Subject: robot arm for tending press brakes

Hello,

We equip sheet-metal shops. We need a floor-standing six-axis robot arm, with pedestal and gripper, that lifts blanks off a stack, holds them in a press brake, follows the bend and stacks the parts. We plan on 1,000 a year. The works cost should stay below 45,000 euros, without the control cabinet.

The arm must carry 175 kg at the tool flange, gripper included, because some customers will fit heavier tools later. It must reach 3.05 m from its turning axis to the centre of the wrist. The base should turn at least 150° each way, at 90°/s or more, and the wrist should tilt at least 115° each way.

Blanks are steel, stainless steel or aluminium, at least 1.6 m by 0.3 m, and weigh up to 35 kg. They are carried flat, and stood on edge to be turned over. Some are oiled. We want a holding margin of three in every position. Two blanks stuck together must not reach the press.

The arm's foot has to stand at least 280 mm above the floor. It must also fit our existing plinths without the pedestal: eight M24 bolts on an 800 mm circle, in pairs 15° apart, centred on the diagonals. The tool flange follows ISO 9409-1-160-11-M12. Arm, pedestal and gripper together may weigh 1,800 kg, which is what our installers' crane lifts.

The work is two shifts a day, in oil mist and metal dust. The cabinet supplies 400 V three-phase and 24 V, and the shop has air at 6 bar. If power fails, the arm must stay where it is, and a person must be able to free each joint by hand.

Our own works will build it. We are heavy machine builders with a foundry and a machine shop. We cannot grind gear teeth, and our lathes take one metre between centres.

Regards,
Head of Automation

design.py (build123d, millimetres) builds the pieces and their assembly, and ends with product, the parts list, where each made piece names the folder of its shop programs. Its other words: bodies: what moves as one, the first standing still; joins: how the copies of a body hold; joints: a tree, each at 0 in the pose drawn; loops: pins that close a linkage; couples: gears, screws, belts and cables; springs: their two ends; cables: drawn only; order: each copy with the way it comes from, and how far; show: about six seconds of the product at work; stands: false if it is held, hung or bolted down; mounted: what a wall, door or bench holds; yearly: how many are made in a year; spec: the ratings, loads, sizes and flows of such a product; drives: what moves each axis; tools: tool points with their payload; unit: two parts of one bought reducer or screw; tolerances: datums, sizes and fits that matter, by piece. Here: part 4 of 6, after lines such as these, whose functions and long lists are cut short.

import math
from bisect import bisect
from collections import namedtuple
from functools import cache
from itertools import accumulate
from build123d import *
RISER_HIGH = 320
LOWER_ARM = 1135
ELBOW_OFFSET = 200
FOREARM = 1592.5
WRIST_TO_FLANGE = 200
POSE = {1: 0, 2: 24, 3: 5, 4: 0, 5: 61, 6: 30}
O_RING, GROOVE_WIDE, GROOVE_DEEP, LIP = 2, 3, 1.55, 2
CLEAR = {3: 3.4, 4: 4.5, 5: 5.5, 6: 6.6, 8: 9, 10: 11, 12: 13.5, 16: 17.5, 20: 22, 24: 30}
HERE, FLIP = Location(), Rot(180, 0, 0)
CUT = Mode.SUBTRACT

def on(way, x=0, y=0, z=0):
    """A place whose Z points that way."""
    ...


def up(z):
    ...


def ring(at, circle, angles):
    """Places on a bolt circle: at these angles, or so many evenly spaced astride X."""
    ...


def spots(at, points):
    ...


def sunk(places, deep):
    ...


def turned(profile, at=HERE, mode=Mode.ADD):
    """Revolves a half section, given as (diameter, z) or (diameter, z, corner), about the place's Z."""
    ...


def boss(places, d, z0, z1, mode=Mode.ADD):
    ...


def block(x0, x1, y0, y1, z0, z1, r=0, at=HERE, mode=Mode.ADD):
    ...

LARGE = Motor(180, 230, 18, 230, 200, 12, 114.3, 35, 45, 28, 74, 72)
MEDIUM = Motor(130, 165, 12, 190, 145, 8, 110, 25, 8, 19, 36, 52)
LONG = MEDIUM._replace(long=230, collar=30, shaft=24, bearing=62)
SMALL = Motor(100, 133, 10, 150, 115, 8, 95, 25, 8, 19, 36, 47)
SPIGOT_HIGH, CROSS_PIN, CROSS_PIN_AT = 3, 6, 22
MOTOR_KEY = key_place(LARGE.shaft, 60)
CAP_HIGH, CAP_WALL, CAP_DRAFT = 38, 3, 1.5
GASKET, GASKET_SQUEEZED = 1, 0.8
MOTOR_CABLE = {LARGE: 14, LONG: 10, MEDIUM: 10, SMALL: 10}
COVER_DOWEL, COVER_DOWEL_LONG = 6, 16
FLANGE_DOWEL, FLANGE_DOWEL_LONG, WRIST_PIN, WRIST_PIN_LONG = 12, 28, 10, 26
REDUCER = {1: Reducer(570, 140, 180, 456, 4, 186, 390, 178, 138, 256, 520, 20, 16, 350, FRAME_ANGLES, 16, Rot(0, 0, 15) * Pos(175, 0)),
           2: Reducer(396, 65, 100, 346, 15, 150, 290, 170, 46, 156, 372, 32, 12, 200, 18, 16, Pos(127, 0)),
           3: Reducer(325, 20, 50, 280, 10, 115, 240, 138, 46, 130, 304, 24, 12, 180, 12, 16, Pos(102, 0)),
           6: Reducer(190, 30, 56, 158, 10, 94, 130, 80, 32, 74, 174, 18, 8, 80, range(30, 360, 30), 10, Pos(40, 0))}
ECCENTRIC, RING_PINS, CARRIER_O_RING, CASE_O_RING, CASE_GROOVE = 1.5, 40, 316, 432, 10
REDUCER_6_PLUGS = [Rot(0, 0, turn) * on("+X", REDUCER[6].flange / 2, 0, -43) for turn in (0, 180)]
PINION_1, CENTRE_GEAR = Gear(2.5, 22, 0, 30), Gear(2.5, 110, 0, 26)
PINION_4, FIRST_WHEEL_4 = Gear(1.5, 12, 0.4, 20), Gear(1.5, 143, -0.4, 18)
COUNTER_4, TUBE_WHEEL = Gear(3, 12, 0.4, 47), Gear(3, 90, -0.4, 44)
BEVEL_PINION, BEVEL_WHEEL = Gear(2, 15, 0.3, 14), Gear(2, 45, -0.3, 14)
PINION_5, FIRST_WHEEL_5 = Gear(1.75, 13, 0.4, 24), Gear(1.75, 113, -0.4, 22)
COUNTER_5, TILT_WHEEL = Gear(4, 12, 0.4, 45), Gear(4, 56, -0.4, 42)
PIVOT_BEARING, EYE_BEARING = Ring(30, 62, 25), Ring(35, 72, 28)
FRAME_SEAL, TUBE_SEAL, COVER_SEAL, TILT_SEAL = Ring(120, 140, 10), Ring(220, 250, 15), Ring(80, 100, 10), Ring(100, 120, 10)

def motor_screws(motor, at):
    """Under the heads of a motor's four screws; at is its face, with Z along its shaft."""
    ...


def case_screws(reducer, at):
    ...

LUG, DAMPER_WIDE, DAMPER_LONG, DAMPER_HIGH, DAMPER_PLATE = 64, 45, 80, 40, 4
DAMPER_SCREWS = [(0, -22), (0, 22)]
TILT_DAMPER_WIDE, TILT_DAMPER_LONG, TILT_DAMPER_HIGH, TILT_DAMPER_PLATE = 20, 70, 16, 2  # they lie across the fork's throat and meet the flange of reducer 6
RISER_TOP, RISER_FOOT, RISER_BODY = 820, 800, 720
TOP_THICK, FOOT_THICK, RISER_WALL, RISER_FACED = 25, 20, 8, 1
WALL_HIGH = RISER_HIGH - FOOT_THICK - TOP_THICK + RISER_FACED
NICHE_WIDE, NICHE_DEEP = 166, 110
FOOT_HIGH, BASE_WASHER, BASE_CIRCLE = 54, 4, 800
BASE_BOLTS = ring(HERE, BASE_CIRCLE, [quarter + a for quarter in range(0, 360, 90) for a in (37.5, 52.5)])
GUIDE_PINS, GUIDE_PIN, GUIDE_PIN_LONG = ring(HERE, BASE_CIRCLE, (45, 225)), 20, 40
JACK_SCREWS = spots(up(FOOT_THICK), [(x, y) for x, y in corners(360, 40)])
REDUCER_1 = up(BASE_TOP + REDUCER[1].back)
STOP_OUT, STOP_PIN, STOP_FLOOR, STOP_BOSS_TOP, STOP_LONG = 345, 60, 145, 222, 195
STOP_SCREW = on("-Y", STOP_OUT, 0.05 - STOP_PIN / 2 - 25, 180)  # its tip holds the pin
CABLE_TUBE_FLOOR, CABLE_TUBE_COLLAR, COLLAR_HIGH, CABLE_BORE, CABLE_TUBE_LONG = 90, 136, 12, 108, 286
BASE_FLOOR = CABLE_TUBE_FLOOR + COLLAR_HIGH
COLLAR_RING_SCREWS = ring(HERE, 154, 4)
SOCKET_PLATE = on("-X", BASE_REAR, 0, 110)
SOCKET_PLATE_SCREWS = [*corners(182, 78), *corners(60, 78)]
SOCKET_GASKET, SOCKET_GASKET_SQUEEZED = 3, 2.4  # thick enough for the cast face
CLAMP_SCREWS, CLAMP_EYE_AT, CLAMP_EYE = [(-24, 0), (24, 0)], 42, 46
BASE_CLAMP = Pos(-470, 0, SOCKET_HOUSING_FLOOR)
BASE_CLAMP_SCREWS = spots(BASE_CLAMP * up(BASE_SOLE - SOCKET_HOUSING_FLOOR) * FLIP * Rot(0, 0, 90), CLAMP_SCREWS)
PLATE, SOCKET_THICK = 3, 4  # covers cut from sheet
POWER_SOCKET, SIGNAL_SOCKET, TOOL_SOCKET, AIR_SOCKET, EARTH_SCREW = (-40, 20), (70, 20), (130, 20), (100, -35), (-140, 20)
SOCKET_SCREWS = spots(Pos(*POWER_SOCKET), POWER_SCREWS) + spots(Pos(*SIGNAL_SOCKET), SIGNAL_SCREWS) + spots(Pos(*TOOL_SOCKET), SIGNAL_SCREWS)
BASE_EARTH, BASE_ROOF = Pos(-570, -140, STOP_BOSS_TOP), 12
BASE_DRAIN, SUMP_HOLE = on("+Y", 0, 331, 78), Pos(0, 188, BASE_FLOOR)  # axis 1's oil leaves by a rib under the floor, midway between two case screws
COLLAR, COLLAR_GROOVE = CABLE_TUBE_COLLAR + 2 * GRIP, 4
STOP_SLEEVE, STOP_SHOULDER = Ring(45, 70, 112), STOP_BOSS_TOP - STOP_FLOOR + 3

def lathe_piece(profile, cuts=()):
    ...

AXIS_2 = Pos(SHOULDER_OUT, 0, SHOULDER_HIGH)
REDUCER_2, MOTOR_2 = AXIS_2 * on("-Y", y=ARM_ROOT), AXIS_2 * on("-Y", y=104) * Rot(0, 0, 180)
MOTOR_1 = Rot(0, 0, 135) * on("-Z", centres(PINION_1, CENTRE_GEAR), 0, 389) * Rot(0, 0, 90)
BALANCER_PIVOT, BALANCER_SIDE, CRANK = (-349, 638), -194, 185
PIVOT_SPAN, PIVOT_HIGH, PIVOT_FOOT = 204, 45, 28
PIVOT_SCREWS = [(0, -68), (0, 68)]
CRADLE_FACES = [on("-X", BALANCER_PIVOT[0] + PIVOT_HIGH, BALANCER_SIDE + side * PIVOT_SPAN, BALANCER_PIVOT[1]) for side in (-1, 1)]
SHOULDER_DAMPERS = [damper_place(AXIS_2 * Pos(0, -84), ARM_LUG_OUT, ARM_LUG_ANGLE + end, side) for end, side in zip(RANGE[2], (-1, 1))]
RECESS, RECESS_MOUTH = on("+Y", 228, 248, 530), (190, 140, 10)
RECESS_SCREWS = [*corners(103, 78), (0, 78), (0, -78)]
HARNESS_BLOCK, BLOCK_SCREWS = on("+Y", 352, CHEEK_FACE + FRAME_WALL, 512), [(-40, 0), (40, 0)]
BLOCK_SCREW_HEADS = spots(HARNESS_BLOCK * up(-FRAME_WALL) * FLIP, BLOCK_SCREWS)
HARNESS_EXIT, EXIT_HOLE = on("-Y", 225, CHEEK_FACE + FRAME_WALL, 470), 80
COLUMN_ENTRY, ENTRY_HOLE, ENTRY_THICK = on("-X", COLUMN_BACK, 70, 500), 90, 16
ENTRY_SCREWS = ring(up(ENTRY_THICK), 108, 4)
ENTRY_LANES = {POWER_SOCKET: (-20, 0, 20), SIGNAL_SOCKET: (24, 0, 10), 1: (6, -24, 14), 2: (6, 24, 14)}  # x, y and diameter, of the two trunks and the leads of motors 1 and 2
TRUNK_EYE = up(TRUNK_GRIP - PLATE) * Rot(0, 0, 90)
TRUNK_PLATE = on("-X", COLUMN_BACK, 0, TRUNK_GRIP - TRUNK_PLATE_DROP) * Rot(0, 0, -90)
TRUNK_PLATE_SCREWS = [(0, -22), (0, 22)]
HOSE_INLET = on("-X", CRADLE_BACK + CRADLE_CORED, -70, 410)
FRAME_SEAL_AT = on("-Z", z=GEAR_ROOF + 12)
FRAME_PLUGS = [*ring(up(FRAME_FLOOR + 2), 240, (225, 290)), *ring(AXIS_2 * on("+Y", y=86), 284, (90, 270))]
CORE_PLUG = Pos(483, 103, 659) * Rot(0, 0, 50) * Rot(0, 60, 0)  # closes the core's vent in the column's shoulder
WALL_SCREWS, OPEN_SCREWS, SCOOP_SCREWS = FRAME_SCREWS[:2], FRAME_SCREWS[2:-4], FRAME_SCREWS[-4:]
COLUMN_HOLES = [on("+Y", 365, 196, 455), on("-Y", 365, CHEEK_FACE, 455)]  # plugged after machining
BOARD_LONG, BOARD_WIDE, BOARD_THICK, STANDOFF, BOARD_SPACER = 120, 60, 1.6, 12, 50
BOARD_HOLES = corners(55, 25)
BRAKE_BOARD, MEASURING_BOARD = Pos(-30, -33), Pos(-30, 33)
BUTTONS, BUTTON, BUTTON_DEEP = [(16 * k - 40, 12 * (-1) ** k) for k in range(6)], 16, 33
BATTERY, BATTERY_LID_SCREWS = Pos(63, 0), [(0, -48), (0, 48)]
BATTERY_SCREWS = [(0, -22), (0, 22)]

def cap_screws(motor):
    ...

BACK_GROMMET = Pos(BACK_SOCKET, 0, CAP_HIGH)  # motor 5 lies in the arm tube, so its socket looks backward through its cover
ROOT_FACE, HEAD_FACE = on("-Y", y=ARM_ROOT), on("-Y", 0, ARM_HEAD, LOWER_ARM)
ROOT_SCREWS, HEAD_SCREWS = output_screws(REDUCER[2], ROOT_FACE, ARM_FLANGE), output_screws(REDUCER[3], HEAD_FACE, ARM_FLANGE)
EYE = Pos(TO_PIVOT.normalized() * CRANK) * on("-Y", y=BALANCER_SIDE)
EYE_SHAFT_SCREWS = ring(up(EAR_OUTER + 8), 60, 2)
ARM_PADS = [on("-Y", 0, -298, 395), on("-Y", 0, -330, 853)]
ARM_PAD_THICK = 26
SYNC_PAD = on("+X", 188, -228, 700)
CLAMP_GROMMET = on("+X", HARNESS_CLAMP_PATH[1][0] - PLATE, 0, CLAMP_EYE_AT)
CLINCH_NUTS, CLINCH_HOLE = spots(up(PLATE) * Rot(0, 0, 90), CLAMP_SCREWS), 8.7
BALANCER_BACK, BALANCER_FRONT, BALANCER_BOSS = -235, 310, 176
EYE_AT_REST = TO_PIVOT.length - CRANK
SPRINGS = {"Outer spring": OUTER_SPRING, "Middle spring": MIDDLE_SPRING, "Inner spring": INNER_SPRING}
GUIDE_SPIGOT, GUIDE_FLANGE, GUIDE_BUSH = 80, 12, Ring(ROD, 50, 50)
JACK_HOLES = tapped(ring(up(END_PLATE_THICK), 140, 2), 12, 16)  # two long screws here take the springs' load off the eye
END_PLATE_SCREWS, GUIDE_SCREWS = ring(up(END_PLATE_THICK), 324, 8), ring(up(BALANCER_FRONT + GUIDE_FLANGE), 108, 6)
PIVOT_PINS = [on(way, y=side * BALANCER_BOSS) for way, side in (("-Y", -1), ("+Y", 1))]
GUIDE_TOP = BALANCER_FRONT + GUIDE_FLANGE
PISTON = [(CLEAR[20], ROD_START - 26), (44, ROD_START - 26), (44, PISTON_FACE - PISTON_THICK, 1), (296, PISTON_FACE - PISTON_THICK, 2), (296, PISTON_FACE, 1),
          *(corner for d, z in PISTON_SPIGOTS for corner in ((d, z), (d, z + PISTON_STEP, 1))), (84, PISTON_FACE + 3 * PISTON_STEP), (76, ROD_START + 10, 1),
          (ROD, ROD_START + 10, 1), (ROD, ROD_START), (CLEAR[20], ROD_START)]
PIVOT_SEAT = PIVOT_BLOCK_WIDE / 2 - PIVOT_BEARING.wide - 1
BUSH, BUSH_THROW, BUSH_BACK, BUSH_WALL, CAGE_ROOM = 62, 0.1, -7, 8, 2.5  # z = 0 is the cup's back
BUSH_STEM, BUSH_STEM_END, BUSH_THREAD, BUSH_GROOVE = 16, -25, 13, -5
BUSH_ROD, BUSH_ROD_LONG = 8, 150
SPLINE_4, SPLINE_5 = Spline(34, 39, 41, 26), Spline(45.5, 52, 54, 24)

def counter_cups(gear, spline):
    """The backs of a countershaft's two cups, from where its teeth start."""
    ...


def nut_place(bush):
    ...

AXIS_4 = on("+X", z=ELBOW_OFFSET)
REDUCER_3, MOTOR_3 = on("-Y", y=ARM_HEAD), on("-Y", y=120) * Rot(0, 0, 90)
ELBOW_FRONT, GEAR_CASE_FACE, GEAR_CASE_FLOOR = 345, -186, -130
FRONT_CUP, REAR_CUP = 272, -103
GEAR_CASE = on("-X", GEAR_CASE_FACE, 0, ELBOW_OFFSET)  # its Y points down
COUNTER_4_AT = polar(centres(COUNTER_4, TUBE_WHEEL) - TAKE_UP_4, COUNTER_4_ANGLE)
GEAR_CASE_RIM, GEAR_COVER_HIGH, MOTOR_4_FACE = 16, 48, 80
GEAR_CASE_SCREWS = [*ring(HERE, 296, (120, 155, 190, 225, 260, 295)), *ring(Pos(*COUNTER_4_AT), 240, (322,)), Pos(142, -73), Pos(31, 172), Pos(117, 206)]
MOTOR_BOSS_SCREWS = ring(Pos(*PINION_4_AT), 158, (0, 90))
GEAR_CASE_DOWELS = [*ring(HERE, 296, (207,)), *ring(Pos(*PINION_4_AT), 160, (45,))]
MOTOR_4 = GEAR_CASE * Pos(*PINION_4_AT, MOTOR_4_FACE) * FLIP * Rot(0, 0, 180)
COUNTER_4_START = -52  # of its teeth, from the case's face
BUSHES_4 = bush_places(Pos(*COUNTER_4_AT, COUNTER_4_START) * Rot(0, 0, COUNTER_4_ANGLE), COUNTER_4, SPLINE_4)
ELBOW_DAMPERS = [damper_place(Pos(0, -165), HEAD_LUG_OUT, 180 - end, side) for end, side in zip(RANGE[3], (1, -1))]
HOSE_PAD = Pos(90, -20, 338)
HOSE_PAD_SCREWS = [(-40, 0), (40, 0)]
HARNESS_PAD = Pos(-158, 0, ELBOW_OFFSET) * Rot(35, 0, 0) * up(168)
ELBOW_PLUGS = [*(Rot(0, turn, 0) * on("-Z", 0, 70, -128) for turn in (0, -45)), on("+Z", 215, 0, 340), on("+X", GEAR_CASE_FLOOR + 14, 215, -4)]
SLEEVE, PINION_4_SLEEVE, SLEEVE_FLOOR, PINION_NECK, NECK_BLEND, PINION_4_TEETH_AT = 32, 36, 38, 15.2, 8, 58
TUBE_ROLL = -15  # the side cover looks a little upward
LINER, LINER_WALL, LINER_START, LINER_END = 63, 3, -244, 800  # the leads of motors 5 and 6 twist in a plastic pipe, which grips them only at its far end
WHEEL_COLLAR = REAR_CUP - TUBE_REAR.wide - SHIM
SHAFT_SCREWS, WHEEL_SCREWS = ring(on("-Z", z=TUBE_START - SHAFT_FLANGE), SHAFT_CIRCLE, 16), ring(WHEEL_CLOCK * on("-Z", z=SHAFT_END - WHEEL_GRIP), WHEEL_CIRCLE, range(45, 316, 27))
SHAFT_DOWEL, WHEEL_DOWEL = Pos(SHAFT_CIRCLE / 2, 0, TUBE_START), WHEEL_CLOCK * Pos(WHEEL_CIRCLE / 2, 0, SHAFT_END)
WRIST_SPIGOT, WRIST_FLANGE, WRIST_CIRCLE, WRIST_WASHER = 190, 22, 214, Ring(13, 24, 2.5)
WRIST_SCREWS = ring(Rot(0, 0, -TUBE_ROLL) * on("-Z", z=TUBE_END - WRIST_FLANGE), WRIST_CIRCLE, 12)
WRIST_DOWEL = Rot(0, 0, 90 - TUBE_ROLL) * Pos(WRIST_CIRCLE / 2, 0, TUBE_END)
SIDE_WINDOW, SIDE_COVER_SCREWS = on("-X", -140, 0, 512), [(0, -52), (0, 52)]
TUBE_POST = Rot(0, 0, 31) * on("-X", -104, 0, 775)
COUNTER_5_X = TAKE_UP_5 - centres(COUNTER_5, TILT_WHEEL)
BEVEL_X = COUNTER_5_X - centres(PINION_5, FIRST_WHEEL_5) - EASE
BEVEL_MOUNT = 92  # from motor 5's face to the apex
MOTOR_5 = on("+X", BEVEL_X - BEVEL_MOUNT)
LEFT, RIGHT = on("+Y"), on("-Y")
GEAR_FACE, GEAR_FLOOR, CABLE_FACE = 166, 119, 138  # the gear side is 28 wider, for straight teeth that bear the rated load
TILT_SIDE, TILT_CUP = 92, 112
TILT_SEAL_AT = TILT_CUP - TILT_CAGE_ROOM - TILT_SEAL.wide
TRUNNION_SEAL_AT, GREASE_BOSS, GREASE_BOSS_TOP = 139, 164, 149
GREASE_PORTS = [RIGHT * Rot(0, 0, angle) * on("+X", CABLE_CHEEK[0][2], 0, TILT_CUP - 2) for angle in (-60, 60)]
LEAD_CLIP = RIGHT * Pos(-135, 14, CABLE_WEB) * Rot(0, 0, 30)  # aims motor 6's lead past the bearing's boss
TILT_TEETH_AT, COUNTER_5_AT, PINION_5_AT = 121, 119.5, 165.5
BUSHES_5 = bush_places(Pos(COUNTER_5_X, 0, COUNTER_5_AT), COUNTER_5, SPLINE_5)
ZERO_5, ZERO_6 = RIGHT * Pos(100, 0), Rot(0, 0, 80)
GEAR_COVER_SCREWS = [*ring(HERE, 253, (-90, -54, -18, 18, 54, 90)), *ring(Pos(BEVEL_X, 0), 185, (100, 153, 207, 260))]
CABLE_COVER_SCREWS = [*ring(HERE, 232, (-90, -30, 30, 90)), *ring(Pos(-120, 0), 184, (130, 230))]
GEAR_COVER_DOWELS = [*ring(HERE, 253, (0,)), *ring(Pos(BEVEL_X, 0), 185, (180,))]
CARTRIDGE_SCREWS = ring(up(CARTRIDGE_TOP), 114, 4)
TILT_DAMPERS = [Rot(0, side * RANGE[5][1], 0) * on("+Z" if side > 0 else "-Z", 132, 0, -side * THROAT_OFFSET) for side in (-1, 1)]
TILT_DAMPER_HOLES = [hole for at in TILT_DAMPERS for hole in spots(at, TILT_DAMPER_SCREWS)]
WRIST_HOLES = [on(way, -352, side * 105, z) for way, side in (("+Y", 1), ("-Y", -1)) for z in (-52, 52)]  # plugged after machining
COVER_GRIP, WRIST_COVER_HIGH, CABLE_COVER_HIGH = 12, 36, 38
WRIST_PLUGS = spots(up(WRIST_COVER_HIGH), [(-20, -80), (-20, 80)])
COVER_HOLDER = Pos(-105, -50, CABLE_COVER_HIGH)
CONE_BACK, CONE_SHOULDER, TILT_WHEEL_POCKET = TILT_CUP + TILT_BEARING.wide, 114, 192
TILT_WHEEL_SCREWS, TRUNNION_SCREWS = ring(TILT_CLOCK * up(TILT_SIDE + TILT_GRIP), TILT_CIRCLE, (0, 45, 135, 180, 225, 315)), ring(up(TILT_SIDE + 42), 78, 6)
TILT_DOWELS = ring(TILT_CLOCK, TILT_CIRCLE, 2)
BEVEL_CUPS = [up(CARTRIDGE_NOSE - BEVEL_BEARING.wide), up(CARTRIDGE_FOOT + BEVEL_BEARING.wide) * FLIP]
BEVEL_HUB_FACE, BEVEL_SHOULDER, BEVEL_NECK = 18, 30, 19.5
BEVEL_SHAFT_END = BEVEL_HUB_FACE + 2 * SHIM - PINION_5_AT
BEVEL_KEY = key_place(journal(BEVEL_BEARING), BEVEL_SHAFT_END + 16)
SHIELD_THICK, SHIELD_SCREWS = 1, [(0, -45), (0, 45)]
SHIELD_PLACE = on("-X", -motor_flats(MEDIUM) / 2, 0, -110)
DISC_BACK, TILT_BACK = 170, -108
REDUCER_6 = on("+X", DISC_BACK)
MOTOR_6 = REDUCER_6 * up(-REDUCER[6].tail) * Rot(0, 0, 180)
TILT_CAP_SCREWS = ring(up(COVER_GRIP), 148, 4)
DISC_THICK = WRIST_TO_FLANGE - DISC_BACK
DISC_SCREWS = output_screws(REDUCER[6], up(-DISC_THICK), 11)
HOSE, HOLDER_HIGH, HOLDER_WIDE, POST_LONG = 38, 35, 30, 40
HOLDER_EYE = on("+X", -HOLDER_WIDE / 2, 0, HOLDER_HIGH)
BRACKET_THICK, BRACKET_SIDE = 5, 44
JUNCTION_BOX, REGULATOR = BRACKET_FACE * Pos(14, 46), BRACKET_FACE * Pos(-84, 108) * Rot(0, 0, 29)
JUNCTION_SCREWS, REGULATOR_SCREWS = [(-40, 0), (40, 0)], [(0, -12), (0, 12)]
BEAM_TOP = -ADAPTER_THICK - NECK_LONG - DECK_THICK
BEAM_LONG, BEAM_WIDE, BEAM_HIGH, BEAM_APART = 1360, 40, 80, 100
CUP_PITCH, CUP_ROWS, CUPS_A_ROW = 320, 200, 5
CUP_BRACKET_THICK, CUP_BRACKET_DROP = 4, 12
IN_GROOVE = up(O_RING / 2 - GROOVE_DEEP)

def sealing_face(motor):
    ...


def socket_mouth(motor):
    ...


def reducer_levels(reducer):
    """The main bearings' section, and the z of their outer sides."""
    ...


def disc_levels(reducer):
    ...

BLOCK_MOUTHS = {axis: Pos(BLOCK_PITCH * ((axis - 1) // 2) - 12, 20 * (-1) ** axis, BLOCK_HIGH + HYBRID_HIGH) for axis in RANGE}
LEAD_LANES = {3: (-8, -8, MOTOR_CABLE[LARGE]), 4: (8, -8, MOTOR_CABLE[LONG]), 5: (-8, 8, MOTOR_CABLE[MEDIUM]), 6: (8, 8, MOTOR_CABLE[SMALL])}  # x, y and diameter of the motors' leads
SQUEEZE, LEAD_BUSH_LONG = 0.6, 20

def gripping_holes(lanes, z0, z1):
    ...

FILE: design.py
def lead_grommet(hole, wall, lanes):
    """Slit to each of its holes, which are smaller than their leads; the wall's hole squeezes it shut."""
    with BuildPart() as insert:
        turned([(0, -2), (hole + 3, -2, 1), (hole + 3, 0), (hole + SQUEEZE, 0), (hole + SQUEEZE, wall), (hole + 7, wall), (hole + 7, wall + 10, 1), (0, wall + 10)])
        gripping_holes(lanes, -2, wall + 10)
    return insert.part


def lead_bush(bore, lanes):
    """The same without lips, to be pressed into a long bore."""
    with BuildPart() as insert:
        turned([(0, 0), (bore + SQUEEZE, 0, 1.5), (bore + SQUEEZE, LEAD_BUSH_LONG, 1.5), (0, LEAD_BUSH_LONG)])
        gripping_holes(lanes, 0, LEAD_BUSH_LONG)
    return insert.part


def make_clamp_grommet():
    return lead_grommet(CLAMP_EYE, PLATE, [(-x, y, d) for x, y, d in LEAD_LANES.values()])


def make_holder_grommet():
    return lead_grommet(HOSE + 2, HOLDER_WIDE, [(x, -y, d) for x, y, d in LEAD_LANES.values()])


def make_cable_entry():
    """Its two halves, gasket and slit inserts are drawn as one"""
    with BuildPart() as entry:
        turned([(0, -6), (ENTRY_HOLE - 4, -6, 1), (ENTRY_HOLE - 4, 0), (122, 0), (122, ENTRY_THICK, 1), (0, ENTRY_THICK)])
        boss(ENTRY_SCREWS, CLEAR[6], -ENTRY_THICK, 0, CUT)
        gripping_holes(ENTRY_LANES.values(), -6, ENTRY_THICK)
    return entry.part


CLIP_EYE, CLIP_FOOT = on("+X", 0, -14, 7.2), 1.6
CLIP_BORE, CLIP_WALL = MOTOR_CABLE[SMALL] - SQUEEZE, 2.4  # it grips motor 6's lead at the outer end of its loop


def make_lead_clip():
    with BuildPart() as clip:
        block(-7.5, 7.5, -14, 7, 0, CLIP_FOOT)
        boss(CLIP_EYE, CLIP_BORE + 2 * CLIP_WALL, -7.5, 7.5)
        boss(CLIP_EYE, CLIP_BORE, -7.5, 7.5, CUT)
        boss(HERE, 6.4, 0, CLIP_FOOT, CUT)
    return clip.part


BLANK_LONG = 8


def make_blanking_plug():
    return lathe_piece([(0, -BLANK_LONG), (10.4, -BLANK_LONG, 1), (10.4, 0), (6, 0), (6, 2 - BLANK_LONG), (0, 2 - BLANK_LONG)])


def make_double_sheet_sensor():
    """Two nuts set its face on the sheet as the cups draw that up."""
    return lathe_piece([(0, -70), (26, -70, 1), (26, -20), (16, -20), (16, 30, 1), (0, 30)])


# ---------------------------------------------------------------- where the links stand

def point(at, *local):
    return [round(v, 4) for v in (at * Pos(*local or (0, 0, 0))).position]


def way(at):
    return [round(v, 7) for v in Axis.Z.located(at).direction]


def in_mesh(at, gear, mate_at, mate, bevel=False):
    """Turns a gear about its axis until its teeth stand in the gaps of its mate."""
    def bearing(here, there):
        seen = (here.inverse() * there * up(-bevel)).position
        return math.degrees(math.atan2(seen.Y, seen.X))
    sense = 1 if bevel or Vector(way(at)).dot(Vector(way(mate_at))) > 0 else -1
    return at * Rot(0, 0, bearing(at, mate_at) - (180 - sense * bearing(mate_at, at) * mate.teeth) / gear.teeth)


RISER_AT = Rot(0, 0, -90)
BASE_AT = RISER_AT * up(RISER_HIGH)
FRAME_AT = BASE_AT * Rot(0, 0, POSE[1])
ARM_AT = FRAME_AT * AXIS_2 * Rot(0, POSE[2], 0)
ELBOW_AT = ARM_AT * up(LOWER_ARM) * Rot(0, POSE[3], 0)
TUBE_AT = ELBOW_AT * AXIS_4 * Rot(0, 0, POSE[4] + TUBE_ROLL)
WRIST_AT = ELBOW_AT * Pos(FOREARM, 0, ELBOW_OFFSET) * Rot(POSE[4], 0, 0)
TILT_AT = WRIST_AT * Rot(0, POSE[5], 0)
DISC_AT = TILT_AT * on("+X", WRIST_TO_FLANGE) * Rot(0, 0, POSE[6])
GRIPPER_AT = DISC_AT * Rot(0, 0, -POSE[6]) * FLIP

PIVOT_AT = FRAME_AT * Pos(BALANCER_PIVOT[0], BALANCER_SIDE, BALANCER_PIVOT[1])
TO_EYE = (PIVOT_AT.inverse() * ARM_AT * EYE).position
STROKE = TO_EYE.length - EYE_AT_REST
BALANCER_AT = PIVOT_AT * Rot(0, math.degrees(math.atan2(TO_EYE.X, TO_EYE.Z)), 0)
ROD_AT = BALANCER_AT * up(STROKE)
ROD_EYE_AT = ROD_AT * on("-Y", z=EYE_AT_REST) * Rot(0, 0, 90)
PIVOT_BLOCKS_AT = [PIVOT_AT * on("+Y", y=-PIVOT_SPAN), PIVOT_AT * on("-Y", y=PIVOT_SPAN)]

MOTOR_AT = {1: FRAME_AT * MOTOR_1, 2: FRAME_AT * MOTOR_2, 3: ELBOW_AT * MOTOR_3, 4: ELBOW_AT * MOTOR_4, 5: WRIST_AT * MOTOR_5, 6: TILT_AT * MOTOR_6}
MOTOR_OF = {1: ("Large", LARGE, "frame"), 2: ("Large", LARGE, "frame"), 3: ("Large", LARGE, "elbow"), 4: ("Long", LONG, "elbow"), 5: ("Medium", MEDIUM, "forearm"), 6: ("Small", SMALL, "tilt")}
CASE_AT = {1: ("base", BASE_AT * REDUCER_1), 2: ("frame", FRAME_AT * REDUCER_2), 3: ("elbow", ELBOW_AT * REDUCER_3), 6: ("tilt", TILT_AT * REDUCER_6)}
CARRIER_AT = {1: ("frame", FRAME_AT * REDUCER_1), 2: ("lower arm", ARM_AT * ROOT_FACE), 3: ("lower arm", ARM_AT * HEAD_FACE), 6: ("tool", DISC_AT * up(-DISC_THICK))}

CENTRE_GEAR_AT = FRAME_AT * REDUCER_1
COUNTER_4_SEAT = ELBOW_AT * GEAR_CASE * Pos(*COUNTER_4_AT)
COUNTERSHAFT_4_AT = in_mesh(COUNTER_4_SEAT * up(COUNTER_4_START), COUNTER_4, TUBE_AT, TUBE_WHEEL)
COUNTER_5_SEAT, CARTRIDGE_AT = WRIST_AT * LEFT * Pos(COUNTER_5_X, 0), WRIST_AT * LEFT * Pos(BEVEL_X, 0)
COUNTERSHAFT_5_AT = in_mesh(COUNTER_5_SEAT * up(COUNTER_5_AT), COUNTER_5, TILT_AT * LEFT, TILT_WHEEL)
BEVEL_SHAFT_AT = in_mesh(CARTRIDGE_AT * up(PINION_5_AT), PINION_5, COUNTERSHAFT_5_AT, FIRST_WHEEL_5)
BEVEL_WHEEL_AT = BEVEL_SHAFT_AT * up(-PINION_5_AT) * FLIP
BEVEL_PINION_AT = in_mesh(MOTOR_AT[5] * up(BEVEL_MOUNT), BEVEL_PINION, BEVEL_WHEEL_AT, BEVEL_WHEEL, bevel=True)
ROTOR_AT = {**MOTOR_AT, 1: in_mesh(MOTOR_AT[1], PINION_1, CENTRE_GEAR_AT, CENTRE_GEAR), 4: in_mesh(MOTOR_AT[4], PINION_4, COUNTERSHAFT_4_AT, FIRST_WHEEL_4), 5: BEVEL_PINION_AT * up(-BEVEL_MOUNT)}

SOCKETS_AT, RECESS_AT, BLOCK_AT = BASE_AT * SOCKET_PLATE * up(SOCKET_GASKET_SQUEEZED), FRAME_AT * RECESS * up(GASKET_SQUEEZED), FRAME_AT * HARNESS_BLOCK
BOARDS_AT = [RECESS_AT * at * up(PLATE - STANDOFF - BOARD_THICK) for at in (BRAKE_BOARD * up(-BOARD_SPACER), MEASURING_BOARD)]

GEAR_COVER_AT, CABLE_COVER_AT = WRIST_AT * LEFT * up(GEAR_FACE), WRIST_AT * RIGHT * up(CABLE_FACE)
TUBE_GROMMET_AT = TUBE_AT * Rot(0, 0, -TUBE_ROLL) * up(LINER_END - LEAD_BUSH_LONG)
BRACKET_AT = ELBOW_AT * HOSE_PAD * Rot(0, 0, -90)
DECK_AT = GRIPPER_AT * up(BEAM_TOP)
CUP_LEVEL = BEAM_TOP - BEAM_HIGH - CUP_BRACKET_DROP
CUP_SPOTS = [(CUP_PITCH * (k - CUPS_A_ROW // 2), side) for side in (-1, 1) for k in range(CUPS_A_ROW)]
*STEMS_AT, SENSOR_AT = [GRIPPER_AT * Pos(x, side * CUP_ROWS / 2, CUP_LEVEL) * Rot(0, 0, -90 * side) for x, side in [*CUP_SPOTS, (-400, 1)]]
BEAM_ENDS_AT = [GRIPPER_AT * on(facing, side * BEAM_LONG / 2, 0, BEAM_TOP - BEAM_HIGH / 2) for facing, side in (("-X", -1), ("+X", 1))]


# ---------------------------------------------------------------- order of assembly, which also places every copy

PLACES, BODIES, JOINS = {}, {"base": []}, []


def put(name, body, places):
    """Places copies of a piece on a body, and names them."""
    known, places = PLACES.setdefault(name, []), places if isinstance(places, list) else [places]
    names = [f"{name}-{len(known) + k + 1}" for k in range(len(places))]
    known += places
    BODIES.setdefault(body, []).extend(names)
    return names


def path(at, *moves):
    return [[round(v, 3) for v in (at * Pos(*move)).position - at.position] for move in moves]


def step(names, at, travel, aside=None):
    """They come in along the place's Z, from below it if travel is negative, and before that from aside."""
    if aside:
        return {"put": names, "path": path(at, (0, 0, travel), aside)}
    return {"put": names, "from": way(at if travel > 0 else at * FLIP), "travel": abs(travel)}


def fit(name, body, places, travel, *joined, how="press", aside=None):
    """Steps that bring these copies in; those that come the same way go together."""
    places, steps = places if isinstance(places, list) else [places], {}
    for copy, at in zip(put(name, body, places), places):
        steps.setdefault(tuple(round(v, 3) for v in way(at)), step([], at, travel, aside))["put"].append(copy)
        JOINS.extend([copy, other, how] for other in joined)
    return list(steps.values())


def first(name, body, at):
    return [{"put": put(name, body, at)}]


def within(at, places):
    return [at * place for place in places]


def screws(d, long, body, at, places, aside=None):
    return fit(f"Screw M{d}x{long}", body, within(at, places), long + 2, aside=aside)


def from_both_sides(name, travel, body, at, places):
    return [s for side in (-1, 1) for s in fit(name, body, within(at, [p for p in places if side * (p.position.X - 1) > 0]), travel, aside=path(places[0].inverse(), (side * 250, 0, 0))[0])]


def group(name, at, travel, *steps):
    return [{"group": name, "steps": list(steps)}, step([f"@{name}"], at, travel)]


def flange_dowel(body, at, pressed_into):
    return fit("Flange dowel", body, at * up(-FLANGE_DOWEL_LONG / 2), 20, pressed_into)


def wrist_dowel(body, at, pressed_into):
    return fit("Wrist dowel", body, at * up(-WRIST_PIN_LONG / 2), 20, pressed_into)


def cover_dowels(body, at, places, pressed_into):
    """A round dowel places the cover, and a diamond pin at the far end clocks it."""
    (far, near), seat = places, at * up(-COVER_DOWEL_LONG / 2)
    run = near.position - far.position
    return fit("Cover dowel", body, seat * near, 20, pressed_into) + fit("Cover diamond pin", body, seat * far * Rot(0, 0, math.degrees(math.atan2(run.Y, run.X))), 20, pressed_into)


def carrier_dowel(axis):
    body, at = CARRIER_AT[axis]
    return flange_dowel(body, at * REDUCER[axis].dowel, f"Reducer {axis} carrier-1")


def eccentric_bush(body, at):
    bush = put("Eccentric bush", body, at)
    return group(bush[0].lower(), at, 90, {"put": bush}, *fit("Countershaft bearing outer ring", body, at * Pos(BUSH_THROW, 0), 20, *bush))


def setting_bush(body, inner, at):
    """The rod is bonded into it with retaining compound, which also keeps the oil in."""
    bush = put("Setting bush", body, at)
    return [*group(bush[0].lower(), at, 90, {"put": bush}, *fit("Countershaft bearing outer ring", body, at * Pos(BUSH_THROW, 0), 20, *bush),
                   *fit("Bush O-ring", body, at * up(BUSH_GROOVE + GROOVE_WIDE / 2), -30), *fit("Bush rod", body, inner * up(BUSH_BACK + 0.5), BUSH_ROD_LONG, *bush, how="glue")),
            *fit("Thin nut", body, nut_place(at), 30)]


def countershaft(axis, at, gear, spline, wheel, link, wheel_at):
    """Its wheel and both cones are pressed on aside, over an anvil. The output wheel runs between that wheel and the lower cone, so the two are lowered in mesh."""
    body, shaft, (lower, upper), shoulder = f"countershaft {axis}", f"Countershaft {axis}", within(at, counter_cups(gear, spline)), at * up(gear.wide + spline.long)
    steps = [*first(shaft, body, at), *fit(f"First wheel {axis}", body, at * up(gear.wide), 50, f"{shaft}-1"), *fit("Wheel washer", body, shoulder, 20),
             *fit("Countershaft shim", body, shoulder * up(PLATE), 20), *fit("Countershaft bearing inner ring", body, [upper, lower], -20, f"{shaft}-1")]
    x, y, _ = (at.inverse() * wheel_at).position
    return group(body, at, 100, *steps, step(put(wheel, link, wheel_at), at * Rot(0, 0, math.degrees(math.atan2(y, x))) * on("+X"), 120))


def dampers(body, places):
    return fit("Damper", body, places, 15) + fit("Screw M6x16", body, [hole for at in places for hole in spots(at * up(DAMPER_PLATE), DAMPER_SCREWS)], 60)


def reducer_parts(axis):
    (fixed, case), (moving, carrier), name = CASE_AT[axis], CARRIER_AT[axis], f"Reducer {axis}"
    (race, front, back), (low, middle, _) = reducer_levels(REDUCER[axis]), disc_levels(REDUCER[axis])
    o_rings = put(f"{name} O-ring", moving, carrier * IN_GROOVE) if axis == 1 else [] if axis == 6 else put(f"{name} O-ring", fixed, case * up(GROOVE_WIDE / 2 - CASE_GROOVE - REDUCER[axis].back))
    if axis == 1:
        o_rings += put(f"{name} case O-ring", fixed, case * up(-REDUCER[1].back) * FLIP * IN_GROOVE)
    return [*put(f"{name} case", fixed, case), *o_rings, *put(f"{name} main bearing", fixed, [case * up(front - race), case * up(back)]),
            *put(f"{name} seal", fixed, case * up(-REDUCER[axis].nose - 6)), *put(f"{name} carrier", moving, carrier),
            *put(f"{name} disc", moving, [carrier * Pos(ECCENTRIC, 0), carrier * Pos(-ECCENTRIC, 0, middle - low)]), *put(f"{name} crank", moving, ring(carrier, REDUCER[axis].cranks, (0, 120, 240)))]


def cover_place(axis):
    return MOTOR_AT[axis] * up(-MOTOR_OF[axis][1].long - GASKET_SQUEEZED) * FLIP


def motor_with_pinion(axis, pinion, pinion_at=None):
    """A motor gets its pinion and covers aside, goes into its seat and is screwed down."""
    (size, motor, body), at, shaft, rotor = MOTOR_OF[axis], MOTOR_AT[axis], ROTOR_AT[axis], f"rotor {axis}"
    spindle, flange = put(f"{size} motor rotor", rotor, shaft), "Medium" if motor is LONG else size
    unit = [name for part in ("housing", "stator", "brake", "resolver") for name in put(f"{size} motor {part}", body, at)]
    steps = [{"put": unit + put(f"{size} motor bearing", body, [at * up(-20), at * up(4 - motor.long)]) + put(f"{size} motor seal", body, at * up(SPIGOT_HIGH) * FLIP) + spindle}]
    steps += fit(f"{flange} O-ring", body, at * up(sealing_face(motor)) * IN_GROOVE, 80)
    if motor is LARGE:
        steps += fit("Long key", rotor, shaft * MOTOR_KEY, 10)
    steps += fit(pinion, rotor, pinion_at or shaft, 40)
    if axis == 1:
        steps += fit("End washer", rotor, shaft * up(motor.shaft_long + 1), 10) + screws(8, 20, rotor, shaft, [up(motor.shaft_long + 4)])
    elif motor is LARGE:
        steps += fit("Screw M8x25", rotor, shaft * up(motor.shaft_long + 9), 200)
    else:
        pin, long = ("Long cross pin", PINION_4_SLEEVE) if motor is LONG else ("Cross pin", 28)
        steps += fit(pin, rotor, shaft * on("+X", -long / 2, 0, CROSS_PIN_AT), 40, *spindle)
    if motor is not SMALL:
        cover = cover_place(axis)
        steps += fit(f"{flange} gasket", body, cover * up(-GASKET_SQUEEZED), 70) + fit(f"{size} motor cover", body, cover, 70) + screws(5, 50, body, cover, cap_screws(motor))
    if axis == 5:
        steps += fit("Medium grommet", body, cover_place(5) * BACK_GROMMET * up(-CAP_WALL), 30, "Medium motor cover-1", unit[0])
        steps += fit("Heat shield", body, at * SHIELD_PLACE, 20) + screws(4, 6, body, at * SHIELD_PLACE, spots(up(SHIELD_THICK), SHIELD_SCREWS))
    steps += fit("Hybrid plug", body, at * socket_mouth(motor), 20)
    return group(f"motor {axis}", at, -200, *steps) + screws(motor.screw, {LARGE: 35, LONG: 25, MEDIUM: 25, SMALL: 20}[motor], body, HERE, motor_screws(motor, at))


def riser_and_base():
    walls = [RISER_AT * Rot(0, 0, turn) * up(FOOT_THICK + WALL_HIGH / 2) for turn in (0, 180)]
    lid, tube, floor = SOCKETS_AT * up(SOCKET_THICK), BASE_AT * up(CABLE_TUBE_FLOOR), BASE_AT * up(BASE_FLOOR)
    steps = [*first("Riser foot", "base", RISER_AT),
             *fit("Riser niche", "base", [at * on("+X", RISER_BODY / 2 - NICHE_DEEP) for at in walls], 200, "Riser foot-1", how="weld"),  # MIG fillets
             *fit("Riser wall", "base", [at * on("+Y", y=-RISER_BODY / 2) for at in walls], -200, "Riser foot-1", "Riser niche-1", "Riser niche-2", how="weld"),
             *fit("Riser top", "base", RISER_AT * up(FOOT_THICK + WALL_HIGH), 50, "Riser wall-1", "Riser wall-2", "Riser niche-1", "Riser niche-2", how="weld"),
             *(step(put("Levelling screw", "base", RISER_AT * up(50 - FOOT_THICK) * at), RISER_AT, 30, (at.position.X / 2, 0, 0)) for at in JACK_SCREWS),
             *fit("Guide pin", "base", within(BASE_AT * up(-GUIDE_PIN_LONG / 2), GUIDE_PINS), 25, "Riser top-1"),
             *group("base", BASE_AT, 100, *first("Base", "base", BASE_AT), *harness_clamp("trunk clamp", "base", BASE_AT * BASE_CLAMP, "Trunk grommet", path(BASE_AT, (0, 0, 40), (-260, 0, 0))),
                    *screws(6, 20, "base", BASE_AT, BASE_CLAMP_SCREWS)),
             *fit("Oil plug", "base", BASE_AT * BASE_DRAIN * up(-1), 15), *fit("Base washer", "base", within(BASE_AT * up(FOOT_HIGH), BASE_BOLTS), 30),
             *fit("Base bolt", "base", within(BASE_AT * up(FOOT_HIGH + BASE_WASHER), BASE_BOLTS), 110),
             *group("cable tube", tube, 30, *fit("Cable tube", "base", tube, 30, "Base-1"), *fit("Collar O-ring", "base", tube * up(COLLAR_GROOVE + GROOVE_WIDE / 2), -10)),
             *fit("Collar ring", "base", floor, CABLE_TUBE_LONG), *screws(5, 10, "base", floor * up(PLATE), COLLAR_RING_SCREWS),
             *screws(6, 20, "base", BASE_AT, [BASE_EARTH]), *fit("Earth nut", "base", BASE_AT * BASE_EARTH * up(-BASE_ROOF) * FLIP, 60, aside=(-100, 0, 0)),
             *fit("Stop pin", "base", BASE_AT * Pos(STOP_OUT, 0, STOP_FLOOR), 90), *screws(16, 25, "base", BASE_AT, [STOP_SCREW]),
             *fit("Stop sleeve", "base", BASE_AT * Pos(STOP_OUT, 0, STOP_FLOOR + STOP_SHOULDER), 130, "Stop pin-1"),
             *fit("Socket gasket", "base", BASE_AT * SOCKET_PLATE, 20),
             *group("sockets", lid, 30, *first("Socket plate", "base", SOCKETS_AT), *screws(6, 12, "base", lid, [Pos(*EARTH_SCREW)]), *fit("Earth nut", "base", SOCKETS_AT * Pos(*EARTH_SCREW) * FLIP, 15),
                    *fit("Air socket", "base", lid * Pos(*AIR_SOCKET), 25), *fit("Thin nut", "base", SOCKETS_AT * Pos(*AIR_SOCKET) * FLIP, 25),
                    *fit("Power socket", "base", lid * Pos(*POWER_SOCKET), 25), *fit("Signal socket", "base", spots(lid, [SIGNAL_SOCKET, TOOL_SOCKET]), 25), *screws(4, 10, "base", lid * up(4), SOCKET_SCREWS)),
             *screws(6, 16, "base", lid, spots(HERE, SOCKET_PLATE_SCREWS))]
    return steps + [step(reducer_parts(1) + put("Reducer 1 centre gear", "centre gear", CENTRE_GEAR_AT), BASE_AT, 300), *screws(16, 60, "base", BASE_AT, case_screws(REDUCER[1], REDUCER_1))]


def frame_and_lower_arm():
    lid, face = RECESS_AT * BATTERY * up(PLATE + GASKET_SQUEEZED), RECESS_AT * up(PLATE)
    standoffs, buttons = [hole * FLIP for at in (BRAKE_BOARD, MEASURING_BOARD) for hole in spots(face * at, BOARD_HOLES)], spots(face * BRAKE_BOARD, BUTTONS)
    seal = FRAME_AT * FRAME_SEAL_AT * up(FRAME_SEAL.wide) * FLIP
    return [*carrier_dowel(1), *group("frame", FRAME_AT, 120, *first("Frame", "frame", FRAME_AT), *fit("Frame seal", "frame", seal, -80, "Frame-1")),
            *fit("Screw M16x100", "frame", within(FRAME_AT, WALL_SCREWS + OPEN_SCREWS), 780),
            {"put": put("Screw M16x100", "frame", within(FRAME_AT, SCOOP_SCREWS)), "path": path(FRAME_AT, (0, 0, 400), (0, -400, 0))},
            *fit("Trunk plate", "frame", FRAME_AT * TRUNK_PLATE, 60), *screws(6, 12, "frame", FRAME_AT * TRUNK_PLATE, spots(up(PLATE), TRUNK_PLATE_SCREWS)),
            *fit("Trunk grommet", "frame", FRAME_AT * TRUNK_EYE, 20, "Trunk plate-1"),
            *fit("Cable entry", "frame", FRAME_AT * COLUMN_ENTRY, 30), *screws(6, 25, "frame", FRAME_AT * COLUMN_ENTRY, ENTRY_SCREWS),
            *fit("Blanking plug", "frame", within(FRAME_AT, COLUMN_HOLES), 20, "Frame-1"),
            *fit("Oil plug", "frame", within(FRAME_AT, [*FRAME_PLUGS, CORE_PLUG]), 15), *dampers("frame", within(FRAME_AT, SHOULDER_DAMPERS)), *motor_with_pinion(1, "Pinion 1"),
            step(reducer_parts(2), CASE_AT[2][1], 150), *screws(12, 60, "frame", FRAME_AT, case_screws(REDUCER[2], REDUCER_2)), *motor_with_pinion(2, "Reducer 2 input gear"),
            *fit("Hose gland", "frame", FRAME_AT * HOSE_INLET, 20), *fit("Frame grommet", "frame", FRAME_AT * HARNESS_EXIT, 20, "Frame-1"),
            {"group": "harness block", "steps": [*first("Harness block", "frame", BLOCK_AT), *fit("Hybrid plug", "frame", within(BLOCK_AT, BLOCK_MOUTHS.values()), 20)]},
            {"put": ["@harness block"], "path": path(BLOCK_AT, (0, 0, 20), (-110, -10, 0), (0, 0, 320))}, *screws(6, 20, "frame", FRAME_AT, BLOCK_SCREW_HEADS),
            *fit("Recess gasket", "frame", FRAME_AT * RECESS, 20),
            *group("boards", RECESS_AT, 90, *first("Recess cover", "frame", RECESS_AT), *fit("Standoff", "frame", standoffs, -15, "Recess cover-1"),
                   *fit("Release button", "frame", buttons, 40), *fit("Release button nut", "frame", [at * FLIP for at in sunk(buttons, PLATE)], 40),
                   *fit("Board spacer", "frame", sunk(standoffs[:4], -STANDOFF), 10), *fit("Brake release board", "frame", BOARDS_AT[0], -20), *fit("Measuring board", "frame", BOARDS_AT[1], -20),
                   *screws(3, 6, "frame", HERE, [hole * FLIP for at in BOARDS_AT for hole in spots(at, BOARD_HOLES)])),
            *screws(6, 12, "frame", RECESS_AT, spots(up(PLATE), RECESS_SCREWS)), *fit("Battery gasket", "frame", face * BATTERY, 20),
            *group("battery", lid, 50, *first("Battery lid", "frame", lid), *fit("Battery", "frame", lid * FLIP, 10), *screws(4, 10, "frame", lid, spots(up(PLATE), BATTERY_SCREWS))),
            *screws(3, 8, "frame", lid, spots(up(PLATE), BATTERY_LID_SCREWS)),
            *carrier_dowel(2), *group("lower arm", ARM_AT * ROOT_FACE, 200, *first("Lower arm", "lower arm", ARM_AT), *fit("Eye spacer", "lower arm", ARM_AT * EYE, -75, "Lower arm-1")),
            *screws(16, 60, "lower arm", ARM_AT, ROOT_SCREWS),
            *arm_clamp("lower clamp", ARM_PADS[0], 0), *arm_clamp("upper clamp", ARM_PADS[1], LOWER_ARM),
            *screws(6, 35, "lower arm", ARM_AT, [hole for pad in ARM_PADS for hole in spots(pad, CLAMP_SCREWS)]),
            *fit("Calibration cover", "lower arm", ARM_AT * SYNC_PAD, 10), *screws(6, 12, "lower arm", ARM_AT, [SYNC_PAD * up(PLATE)])]


def harness_clamp(name, body, at, insert, moves):
    clamp = put("Harness clamp", body, at)
    steps = [{"put": clamp}, *fit("Clinch nut", body, within(at, CLINCH_NUTS), 10, *clamp), *fit(insert, body, at * CLAMP_GROMMET, 10, *clamp)]
    return [{"group": name, "steps": steps}, {"put": [f"@{name}"], "path": moves}]


def arm_clamp(name, pad, opening):
    """It goes in by the opening at that height and along the inside of the arm."""
    run = opening - pad.position.Z
    moves = [(0, 3, 0), *([(0, 30, run)] if run < 0 else [(0, 0, 75), (0, -13, 25), (0, 0, run - 100)]), (0, -200, 0)]
    return harness_clamp(name, "lower arm", ARM_AT * pad * up(-ARM_PAD_THICK) * FLIP * Rot(0, 0, 90), "Clamp grommet", path(ARM_AT, *moves))


def upper_arm():
    axis, case = ELBOW_AT * AXIS_4, ELBOW_AT * GEAR_CASE
    front, rear = up(FRONT_CUP), up(REAR_CUP) * FLIP
    return [*group("elbow", CASE_AT[3][1], -100, *first("Elbow housing", "elbow", ELBOW_AT), *fit("Oil plug", "elbow", within(ELBOW_AT, ELBOW_PLUGS), 15),
                   *dampers("elbow", within(ELBOW_AT, ELBOW_DAMPERS)), step(reducer_parts(3), CASE_AT[3][1], 150), *carrier_dowel(3), *screws(12, 50, "elbow", ELBOW_AT, case_screws(REDUCER[3], REDUCER_3))),
            *screws(16, 60, "lower arm", ARM_AT, HEAD_SCREWS), *motor_with_pinion(3, "Reducer 3 input gear"),
            *fit("Tube front bearing outer ring", "elbow", axis * front, 70, "Elbow housing-1"), *fit("Tube rear bearing outer ring", "elbow", axis * rear, 90, "Elbow housing-1"),
            *fit("Tube seal", "elbow", axis * up(ELBOW_FRONT - TUBE_SEAL.wide), 20, "Elbow housing-1"),
            *group("tube", axis, 520, *first("Arm tube", "forearm", TUBE_AT), *flange_dowel("forearm", TUBE_AT * SHAFT_DOWEL * FLIP, "Arm tube-1"),
                   *fit("Tube shaft", "forearm", TUBE_AT, -20), *screws(10, 45, "forearm", TUBE_AT, SHAFT_SCREWS),
                   *fit("Tube front bearing inner ring", "forearm", TUBE_AT * front, -480, "Tube shaft-1")),
            *fit("Tube rear bearing inner ring", "forearm", TUBE_AT * rear, 90, "Tube shaft-1"), *fit("Tube shim", "forearm", TUBE_AT * up(WHEEL_COLLAR), -60),
            *flange_dowel("forearm", TUBE_AT * WHEEL_DOWEL * FLIP, "Tube shaft-1"), *eccentric_bush("elbow", case * BUSHES_4[0]),
            *countershaft(4, COUNTERSHAFT_4_AT, COUNTER_4, SPLINE_4, "Tube wheel", "forearm", TUBE_AT), *screws(12, 50, "forearm", TUBE_AT, WHEEL_SCREWS),
            *cover_dowels("elbow", case, GEAR_CASE_DOWELS, "Elbow housing-1"),
            *group("elbow cover", case, 140, *first("Elbow cover", "elbow", case), *setting_bush("elbow", *within(case, BUSHES_4))),
            *screws(6, 60, "elbow", case * up(GEAR_COVER_HIGH), GEAR_CASE_SCREWS), *screws(6, 90, "elbow", case * up(MOTOR_4_FACE), MOTOR_BOSS_SCREWS),
            *fit("Cover seal", "elbow", case * up(GEAR_COVER_HIGH - COVER_SEAL.wide), 20, "Elbow cover-1"),
            *group("liner", TUBE_AT, LINER_START - LINER_END - 30, *fit("Cable liner", "forearm", TUBE_AT, -10, "Tube wheel-1"), *fit("Tube grommet", "forearm", TUBE_GROMMET_AT, 30, "Cable liner-1")),
            *motor_with_pinion(4, "Pinion 4"), *fit("Side cover", "forearm", TUBE_AT * SIDE_WINDOW, 10), *screws(6, 12, "forearm", TUBE_AT * SIDE_WINDOW, spots(up(PLATE), SIDE_COVER_SCREWS))]

def wrist():
    cheeks, hubs, cap = within(WRIST_AT, [LEFT, RIGHT]), within(TILT_AT, [LEFT, RIGHT]), TILT_AT * on("-X", TILT_BACK)
    motor_5 = motor_with_pinion(5, "Bevel pinion", BEVEL_PINION_AT)
    tilt = group("tilt housing", CASE_AT[6][1], 320, *first("Tilt housing", "tilt", TILT_AT), step(reducer_parts(6), CASE_AT[6][1], 60), *screws(8, 40, "tilt", TILT_AT, case_screws(REDUCER[6], REDUCER_6)),
                 *motor_with_pinion(6, "Reducer 6 input gear"), *fit("Tilt cap", "tilt", cap, 20), *screws(6, 25, "tilt", cap, TILT_CAP_SCREWS),
                 *fit("Small oil plug", "tilt", within(CASE_AT[6][1], REDUCER_6_PLUGS), 15),
                 *group("tool disc", DISC_AT, 20, *first("Tool disc", "tool", DISC_AT), *wrist_dowel("tool", CARRIER_AT[6][1] * REDUCER[6].dowel * FLIP, "Tool disc-1")),
                 *screws(10, 25, "tool", DISC_AT, DISC_SCREWS))
    cartridge = group("bevel cartridge", CARTRIDGE_AT, 170, *first("Bevel cartridge", "forearm", CARTRIDGE_AT), *fit("Bevel bearing outer ring", "forearm", within(CARTRIDGE_AT, BEVEL_CUPS), 20, "Bevel cartridge-1"),
                      *group("bevel shaft", CARTRIDGE_AT, 140, *first("Bevel shaft", "bevel shaft", BEVEL_SHAFT_AT), *fit("Bevel bearing inner ring", "bevel shaft", CARTRIDGE_AT * BEVEL_CUPS[0], -140, "Bevel shaft-1")),
                      *fit("Bevel bearing inner ring", "bevel shaft", CARTRIDGE_AT * BEVEL_CUPS[1], 60, "Bevel shaft-1"), *fit("Long key", "bevel shaft", BEVEL_SHAFT_AT * BEVEL_KEY, 10),
                      *fit("Bevel wheel", "bevel shaft", BEVEL_WHEEL_AT, 40), *fit("End shim", "bevel shaft", BEVEL_SHAFT_AT * up(BEVEL_SHAFT_END) * FLIP, 10),
                      *fit("End washer", "bevel shaft", BEVEL_WHEEL_AT * up(-BEVEL_HUB_FACE), 10), *screws(8, 20, "bevel shaft", BEVEL_WHEEL_AT, [up(3 - BEVEL_HUB_FACE)]))
    steps = [*first("Wrist fork", "forearm", WRIST_AT), *fit("Tilt damper", "forearm", within(WRIST_AT, TILT_DAMPERS), 10),
             *fit("Screw M6x12", "forearm", within(WRIST_AT, sunk(TILT_DAMPER_HOLES, -TILT_DAMPER_PLATE)), 30),
             *fit("Tilt seal", "forearm", [at * up(TILT_SEAL_AT + TILT_SEAL.wide) * FLIP for at in cheeks], -80, "Wrist fork-1"), *fit("Tilt bearing outer ring", "forearm", sunk(cheeks, -TILT_CUP), 50, "Wrist fork-1"),
             *eccentric_bush("forearm", cheeks[0] * BUSHES_5[0]), *tilt]
    for name, at in zip(("Gear trunnion", "Trunnion"), hubs):
        shim = fit("Tilt shim", "tilt", at * up(CONE_BACK), -50) if name == "Trunnion" else []
        steps += group(name.lower(), at, 80, *first(name, "tilt", at), *shim, *fit("Tilt bearing inner ring", "tilt", at * up(TILT_CUP), -50, f"{name}-1"))
    steps += [*screws(8, 55, "tilt", hubs[1], TRUNNION_SCREWS), *fit("Trunnion seal", "forearm", cheeks[1] * up(TRUNNION_SEAL_AT), 20, "Wrist fork-1"),
              *fit("Small oil plug", "forearm", within(WRIST_AT, GREASE_PORTS), 15), *fit("Trunnion grommet", "tilt", hubs[1] * up(TILT_SIDE + 6), 60, "Trunnion-1"),
              *fit("Lead clip", "forearm", WRIST_AT * LEAD_CLIP, 20), *screws(6, 12, "forearm", WRIST_AT, [LEAD_CLIP * up(CLIP_FOOT)]),
              *fit("Blanking plug", "forearm", within(WRIST_AT, [*WRIST_HOLES, ZERO_5 * up(109)]), 40, "Wrist fork-1"),
              *fit("Bevel shim", "forearm", CARTRIDGE_AT * up(GEAR_FLOOR), 60), *cartridge, *screws(6, 20, "forearm", CARTRIDGE_AT, CARTRIDGE_SCREWS),
              *fit("Tilt dowel", "tilt", within(hubs[0] * up(TILT_SIDE - 16), TILT_DOWELS), 80, "Tilt housing-1"),
              *countershaft(5, COUNTERSHAFT_5_AT, COUNTER_5, SPLINE_5, "Tilt wheel", "tilt", hubs[0]), *screws(12, 60, "tilt", hubs[0], TILT_WHEEL_SCREWS), *motor_5,
              *cover_dowels("forearm", GEAR_COVER_AT, GEAR_COVER_DOWELS, "Wrist fork-1"),
              *group("wrist gear cover", cheeks[0], 140, *first("Wrist gear cover", "forearm", GEAR_COVER_AT), *setting_bush("forearm", *within(cheeks[0], BUSHES_5))),
              *screws(6, 25, "forearm", GEAR_COVER_AT * up(COVER_GRIP), GEAR_COVER_SCREWS), *fit("Oil plug", "forearm", within(GEAR_COVER_AT * up(1), WRIST_PLUGS), 15),
              *fit("Wrist cable cover", "forearm", CABLE_COVER_AT, 20), *screws(6, 25, "forearm", CABLE_COVER_AT * up(COVER_GRIP), CABLE_COVER_SCREWS),
              *wrist_dowel("forearm", TUBE_AT * WRIST_DOWEL * FLIP, "Wrist fork-1")]
    return [*group("wrist", TUBE_AT, 300, *steps), *from_both_sides("Wrist washer", 20, "forearm", TUBE_AT, WRIST_SCREWS),
            *from_both_sides("Screw M12x55", 57, "forearm", TUBE_AT, sunk(WRIST_SCREWS, -WRIST_WASHER.wide))]


def balancer():
    back, eye = BALANCER_AT * on("-Z", z=BALANCER_BACK), ARM_AT * EYE
    steps = [*first("Balancer housing", "balancer", BALANCER_AT), *fit("Pivot pin", "balancer", within(BALANCER_AT, PIVOT_PINS), 25, "Balancer housing-1"),
             *fit("Rod guide", "balancer", BALANCER_AT, 90), *screws(8, 25, "balancer", BALANCER_AT, GUIDE_SCREWS),
             *fit("Guide bush", "balancer", BALANCER_AT * up(GUIDE_TOP - GUIDE_BUSH.wide), 55, "Rod guide-1"),
             # The springs go in at their free length, and a press holds the piston until the end plate is on
             *(s for name, spring in SPRINGS.items() for s in fit(name, "balancer", ROD_AT * up(spring.rest), -530)),
             *group("rod", ROD_AT, -660, *first("Pull rod", "balancer rod", ROD_AT), *fit("Piston", "balancer rod", ROD_AT, -20), *screws(20, 60, "balancer rod", ROD_AT, [on("-Z", z=PISTON[0][1])])),
             *fit("Balancer end plate", "balancer", back, 20), *screws(10, 25, "balancer", back, END_PLATE_SCREWS), *fit("Jack hole plug", "balancer", [back * hole.at for hole in JACK_HOLES], 15),
             step(put("Rod eye", "balancer rod", ROD_EYE_AT), ROD_AT, 45), *fit("Eye bearing", "balancer rod", ROD_EYE_AT * up(-EYE_BEARING.wide / 2), 35, "Rod eye-1")]
    for k, at in enumerate(PIVOT_BLOCKS_AT, 1):
        steps += group(f"pivot block {k}", at, -40, *first("Pivot block", "frame", at), *fit("Pivot bearing", "frame", at * up(PIVOT_SEAT), 30, f"Pivot block-{k}"))
    return [{"group": "balancer", "steps": steps}, {"put": ["@balancer"], "path": path(FRAME_AT, (-6, 0, 0), (0, -4.5, 0), (-400, 0, 0))},  # the eye passes its spacer, then settles on it
            *screws(16, 55, "frame", FRAME_AT, [hole for at in CRADLE_FACES for hole in spots(at * up(PIVOT_FOOT), PIVOT_SCREWS)]),
            *fit("Eye shaft", "lower arm", eye, 150), *screws(8, 20, "lower arm", eye, EYE_SHAFT_SCREWS)]


def hose_package():
    holder, inner = up(POST_LONG) * Rot(0, 0, 90), [at * up(-BRACKET_THICK) * FLIP for at in spots(JUNCTION_BOX, JUNCTION_SCREWS) + spots(REGULATOR, REGULATOR_SCREWS)]
    return [*fit("Hose post", "lower arm", within(ARM_AT, ARM_PADS), 20), *fit("Hose post", "forearm", TUBE_AT * TUBE_POST, 20),
            *fit("Hose holder", "lower arm", [ARM_AT * pad * holder for pad in ARM_PADS], 15), *fit("Hose holder", "forearm", [TUBE_AT * TUBE_POST * holder, CABLE_COVER_AT * COVER_HOLDER], 15),
            *fit("Hose holder", "elbow", ELBOW_AT * HARNESS_PAD, 15), *fit("Holder grommet", "elbow", ELBOW_AT * HARNESS_PAD * HOLDER_EYE, 40, "Hose holder-5"),
            *fit("Hose bracket", "elbow", BRACKET_AT, 20), *screws(8, 16, "elbow", ELBOW_AT * HOSE_PAD, spots(up(BRACKET_THICK), HOSE_PAD_SCREWS)),
            *fit("Junction box", "elbow", BRACKET_AT * JUNCTION_BOX, 20), *fit("Air regulator", "elbow", BRACKET_AT * REGULATOR, 20), *screws(6, 14, "elbow", BRACKET_AT, inner)]
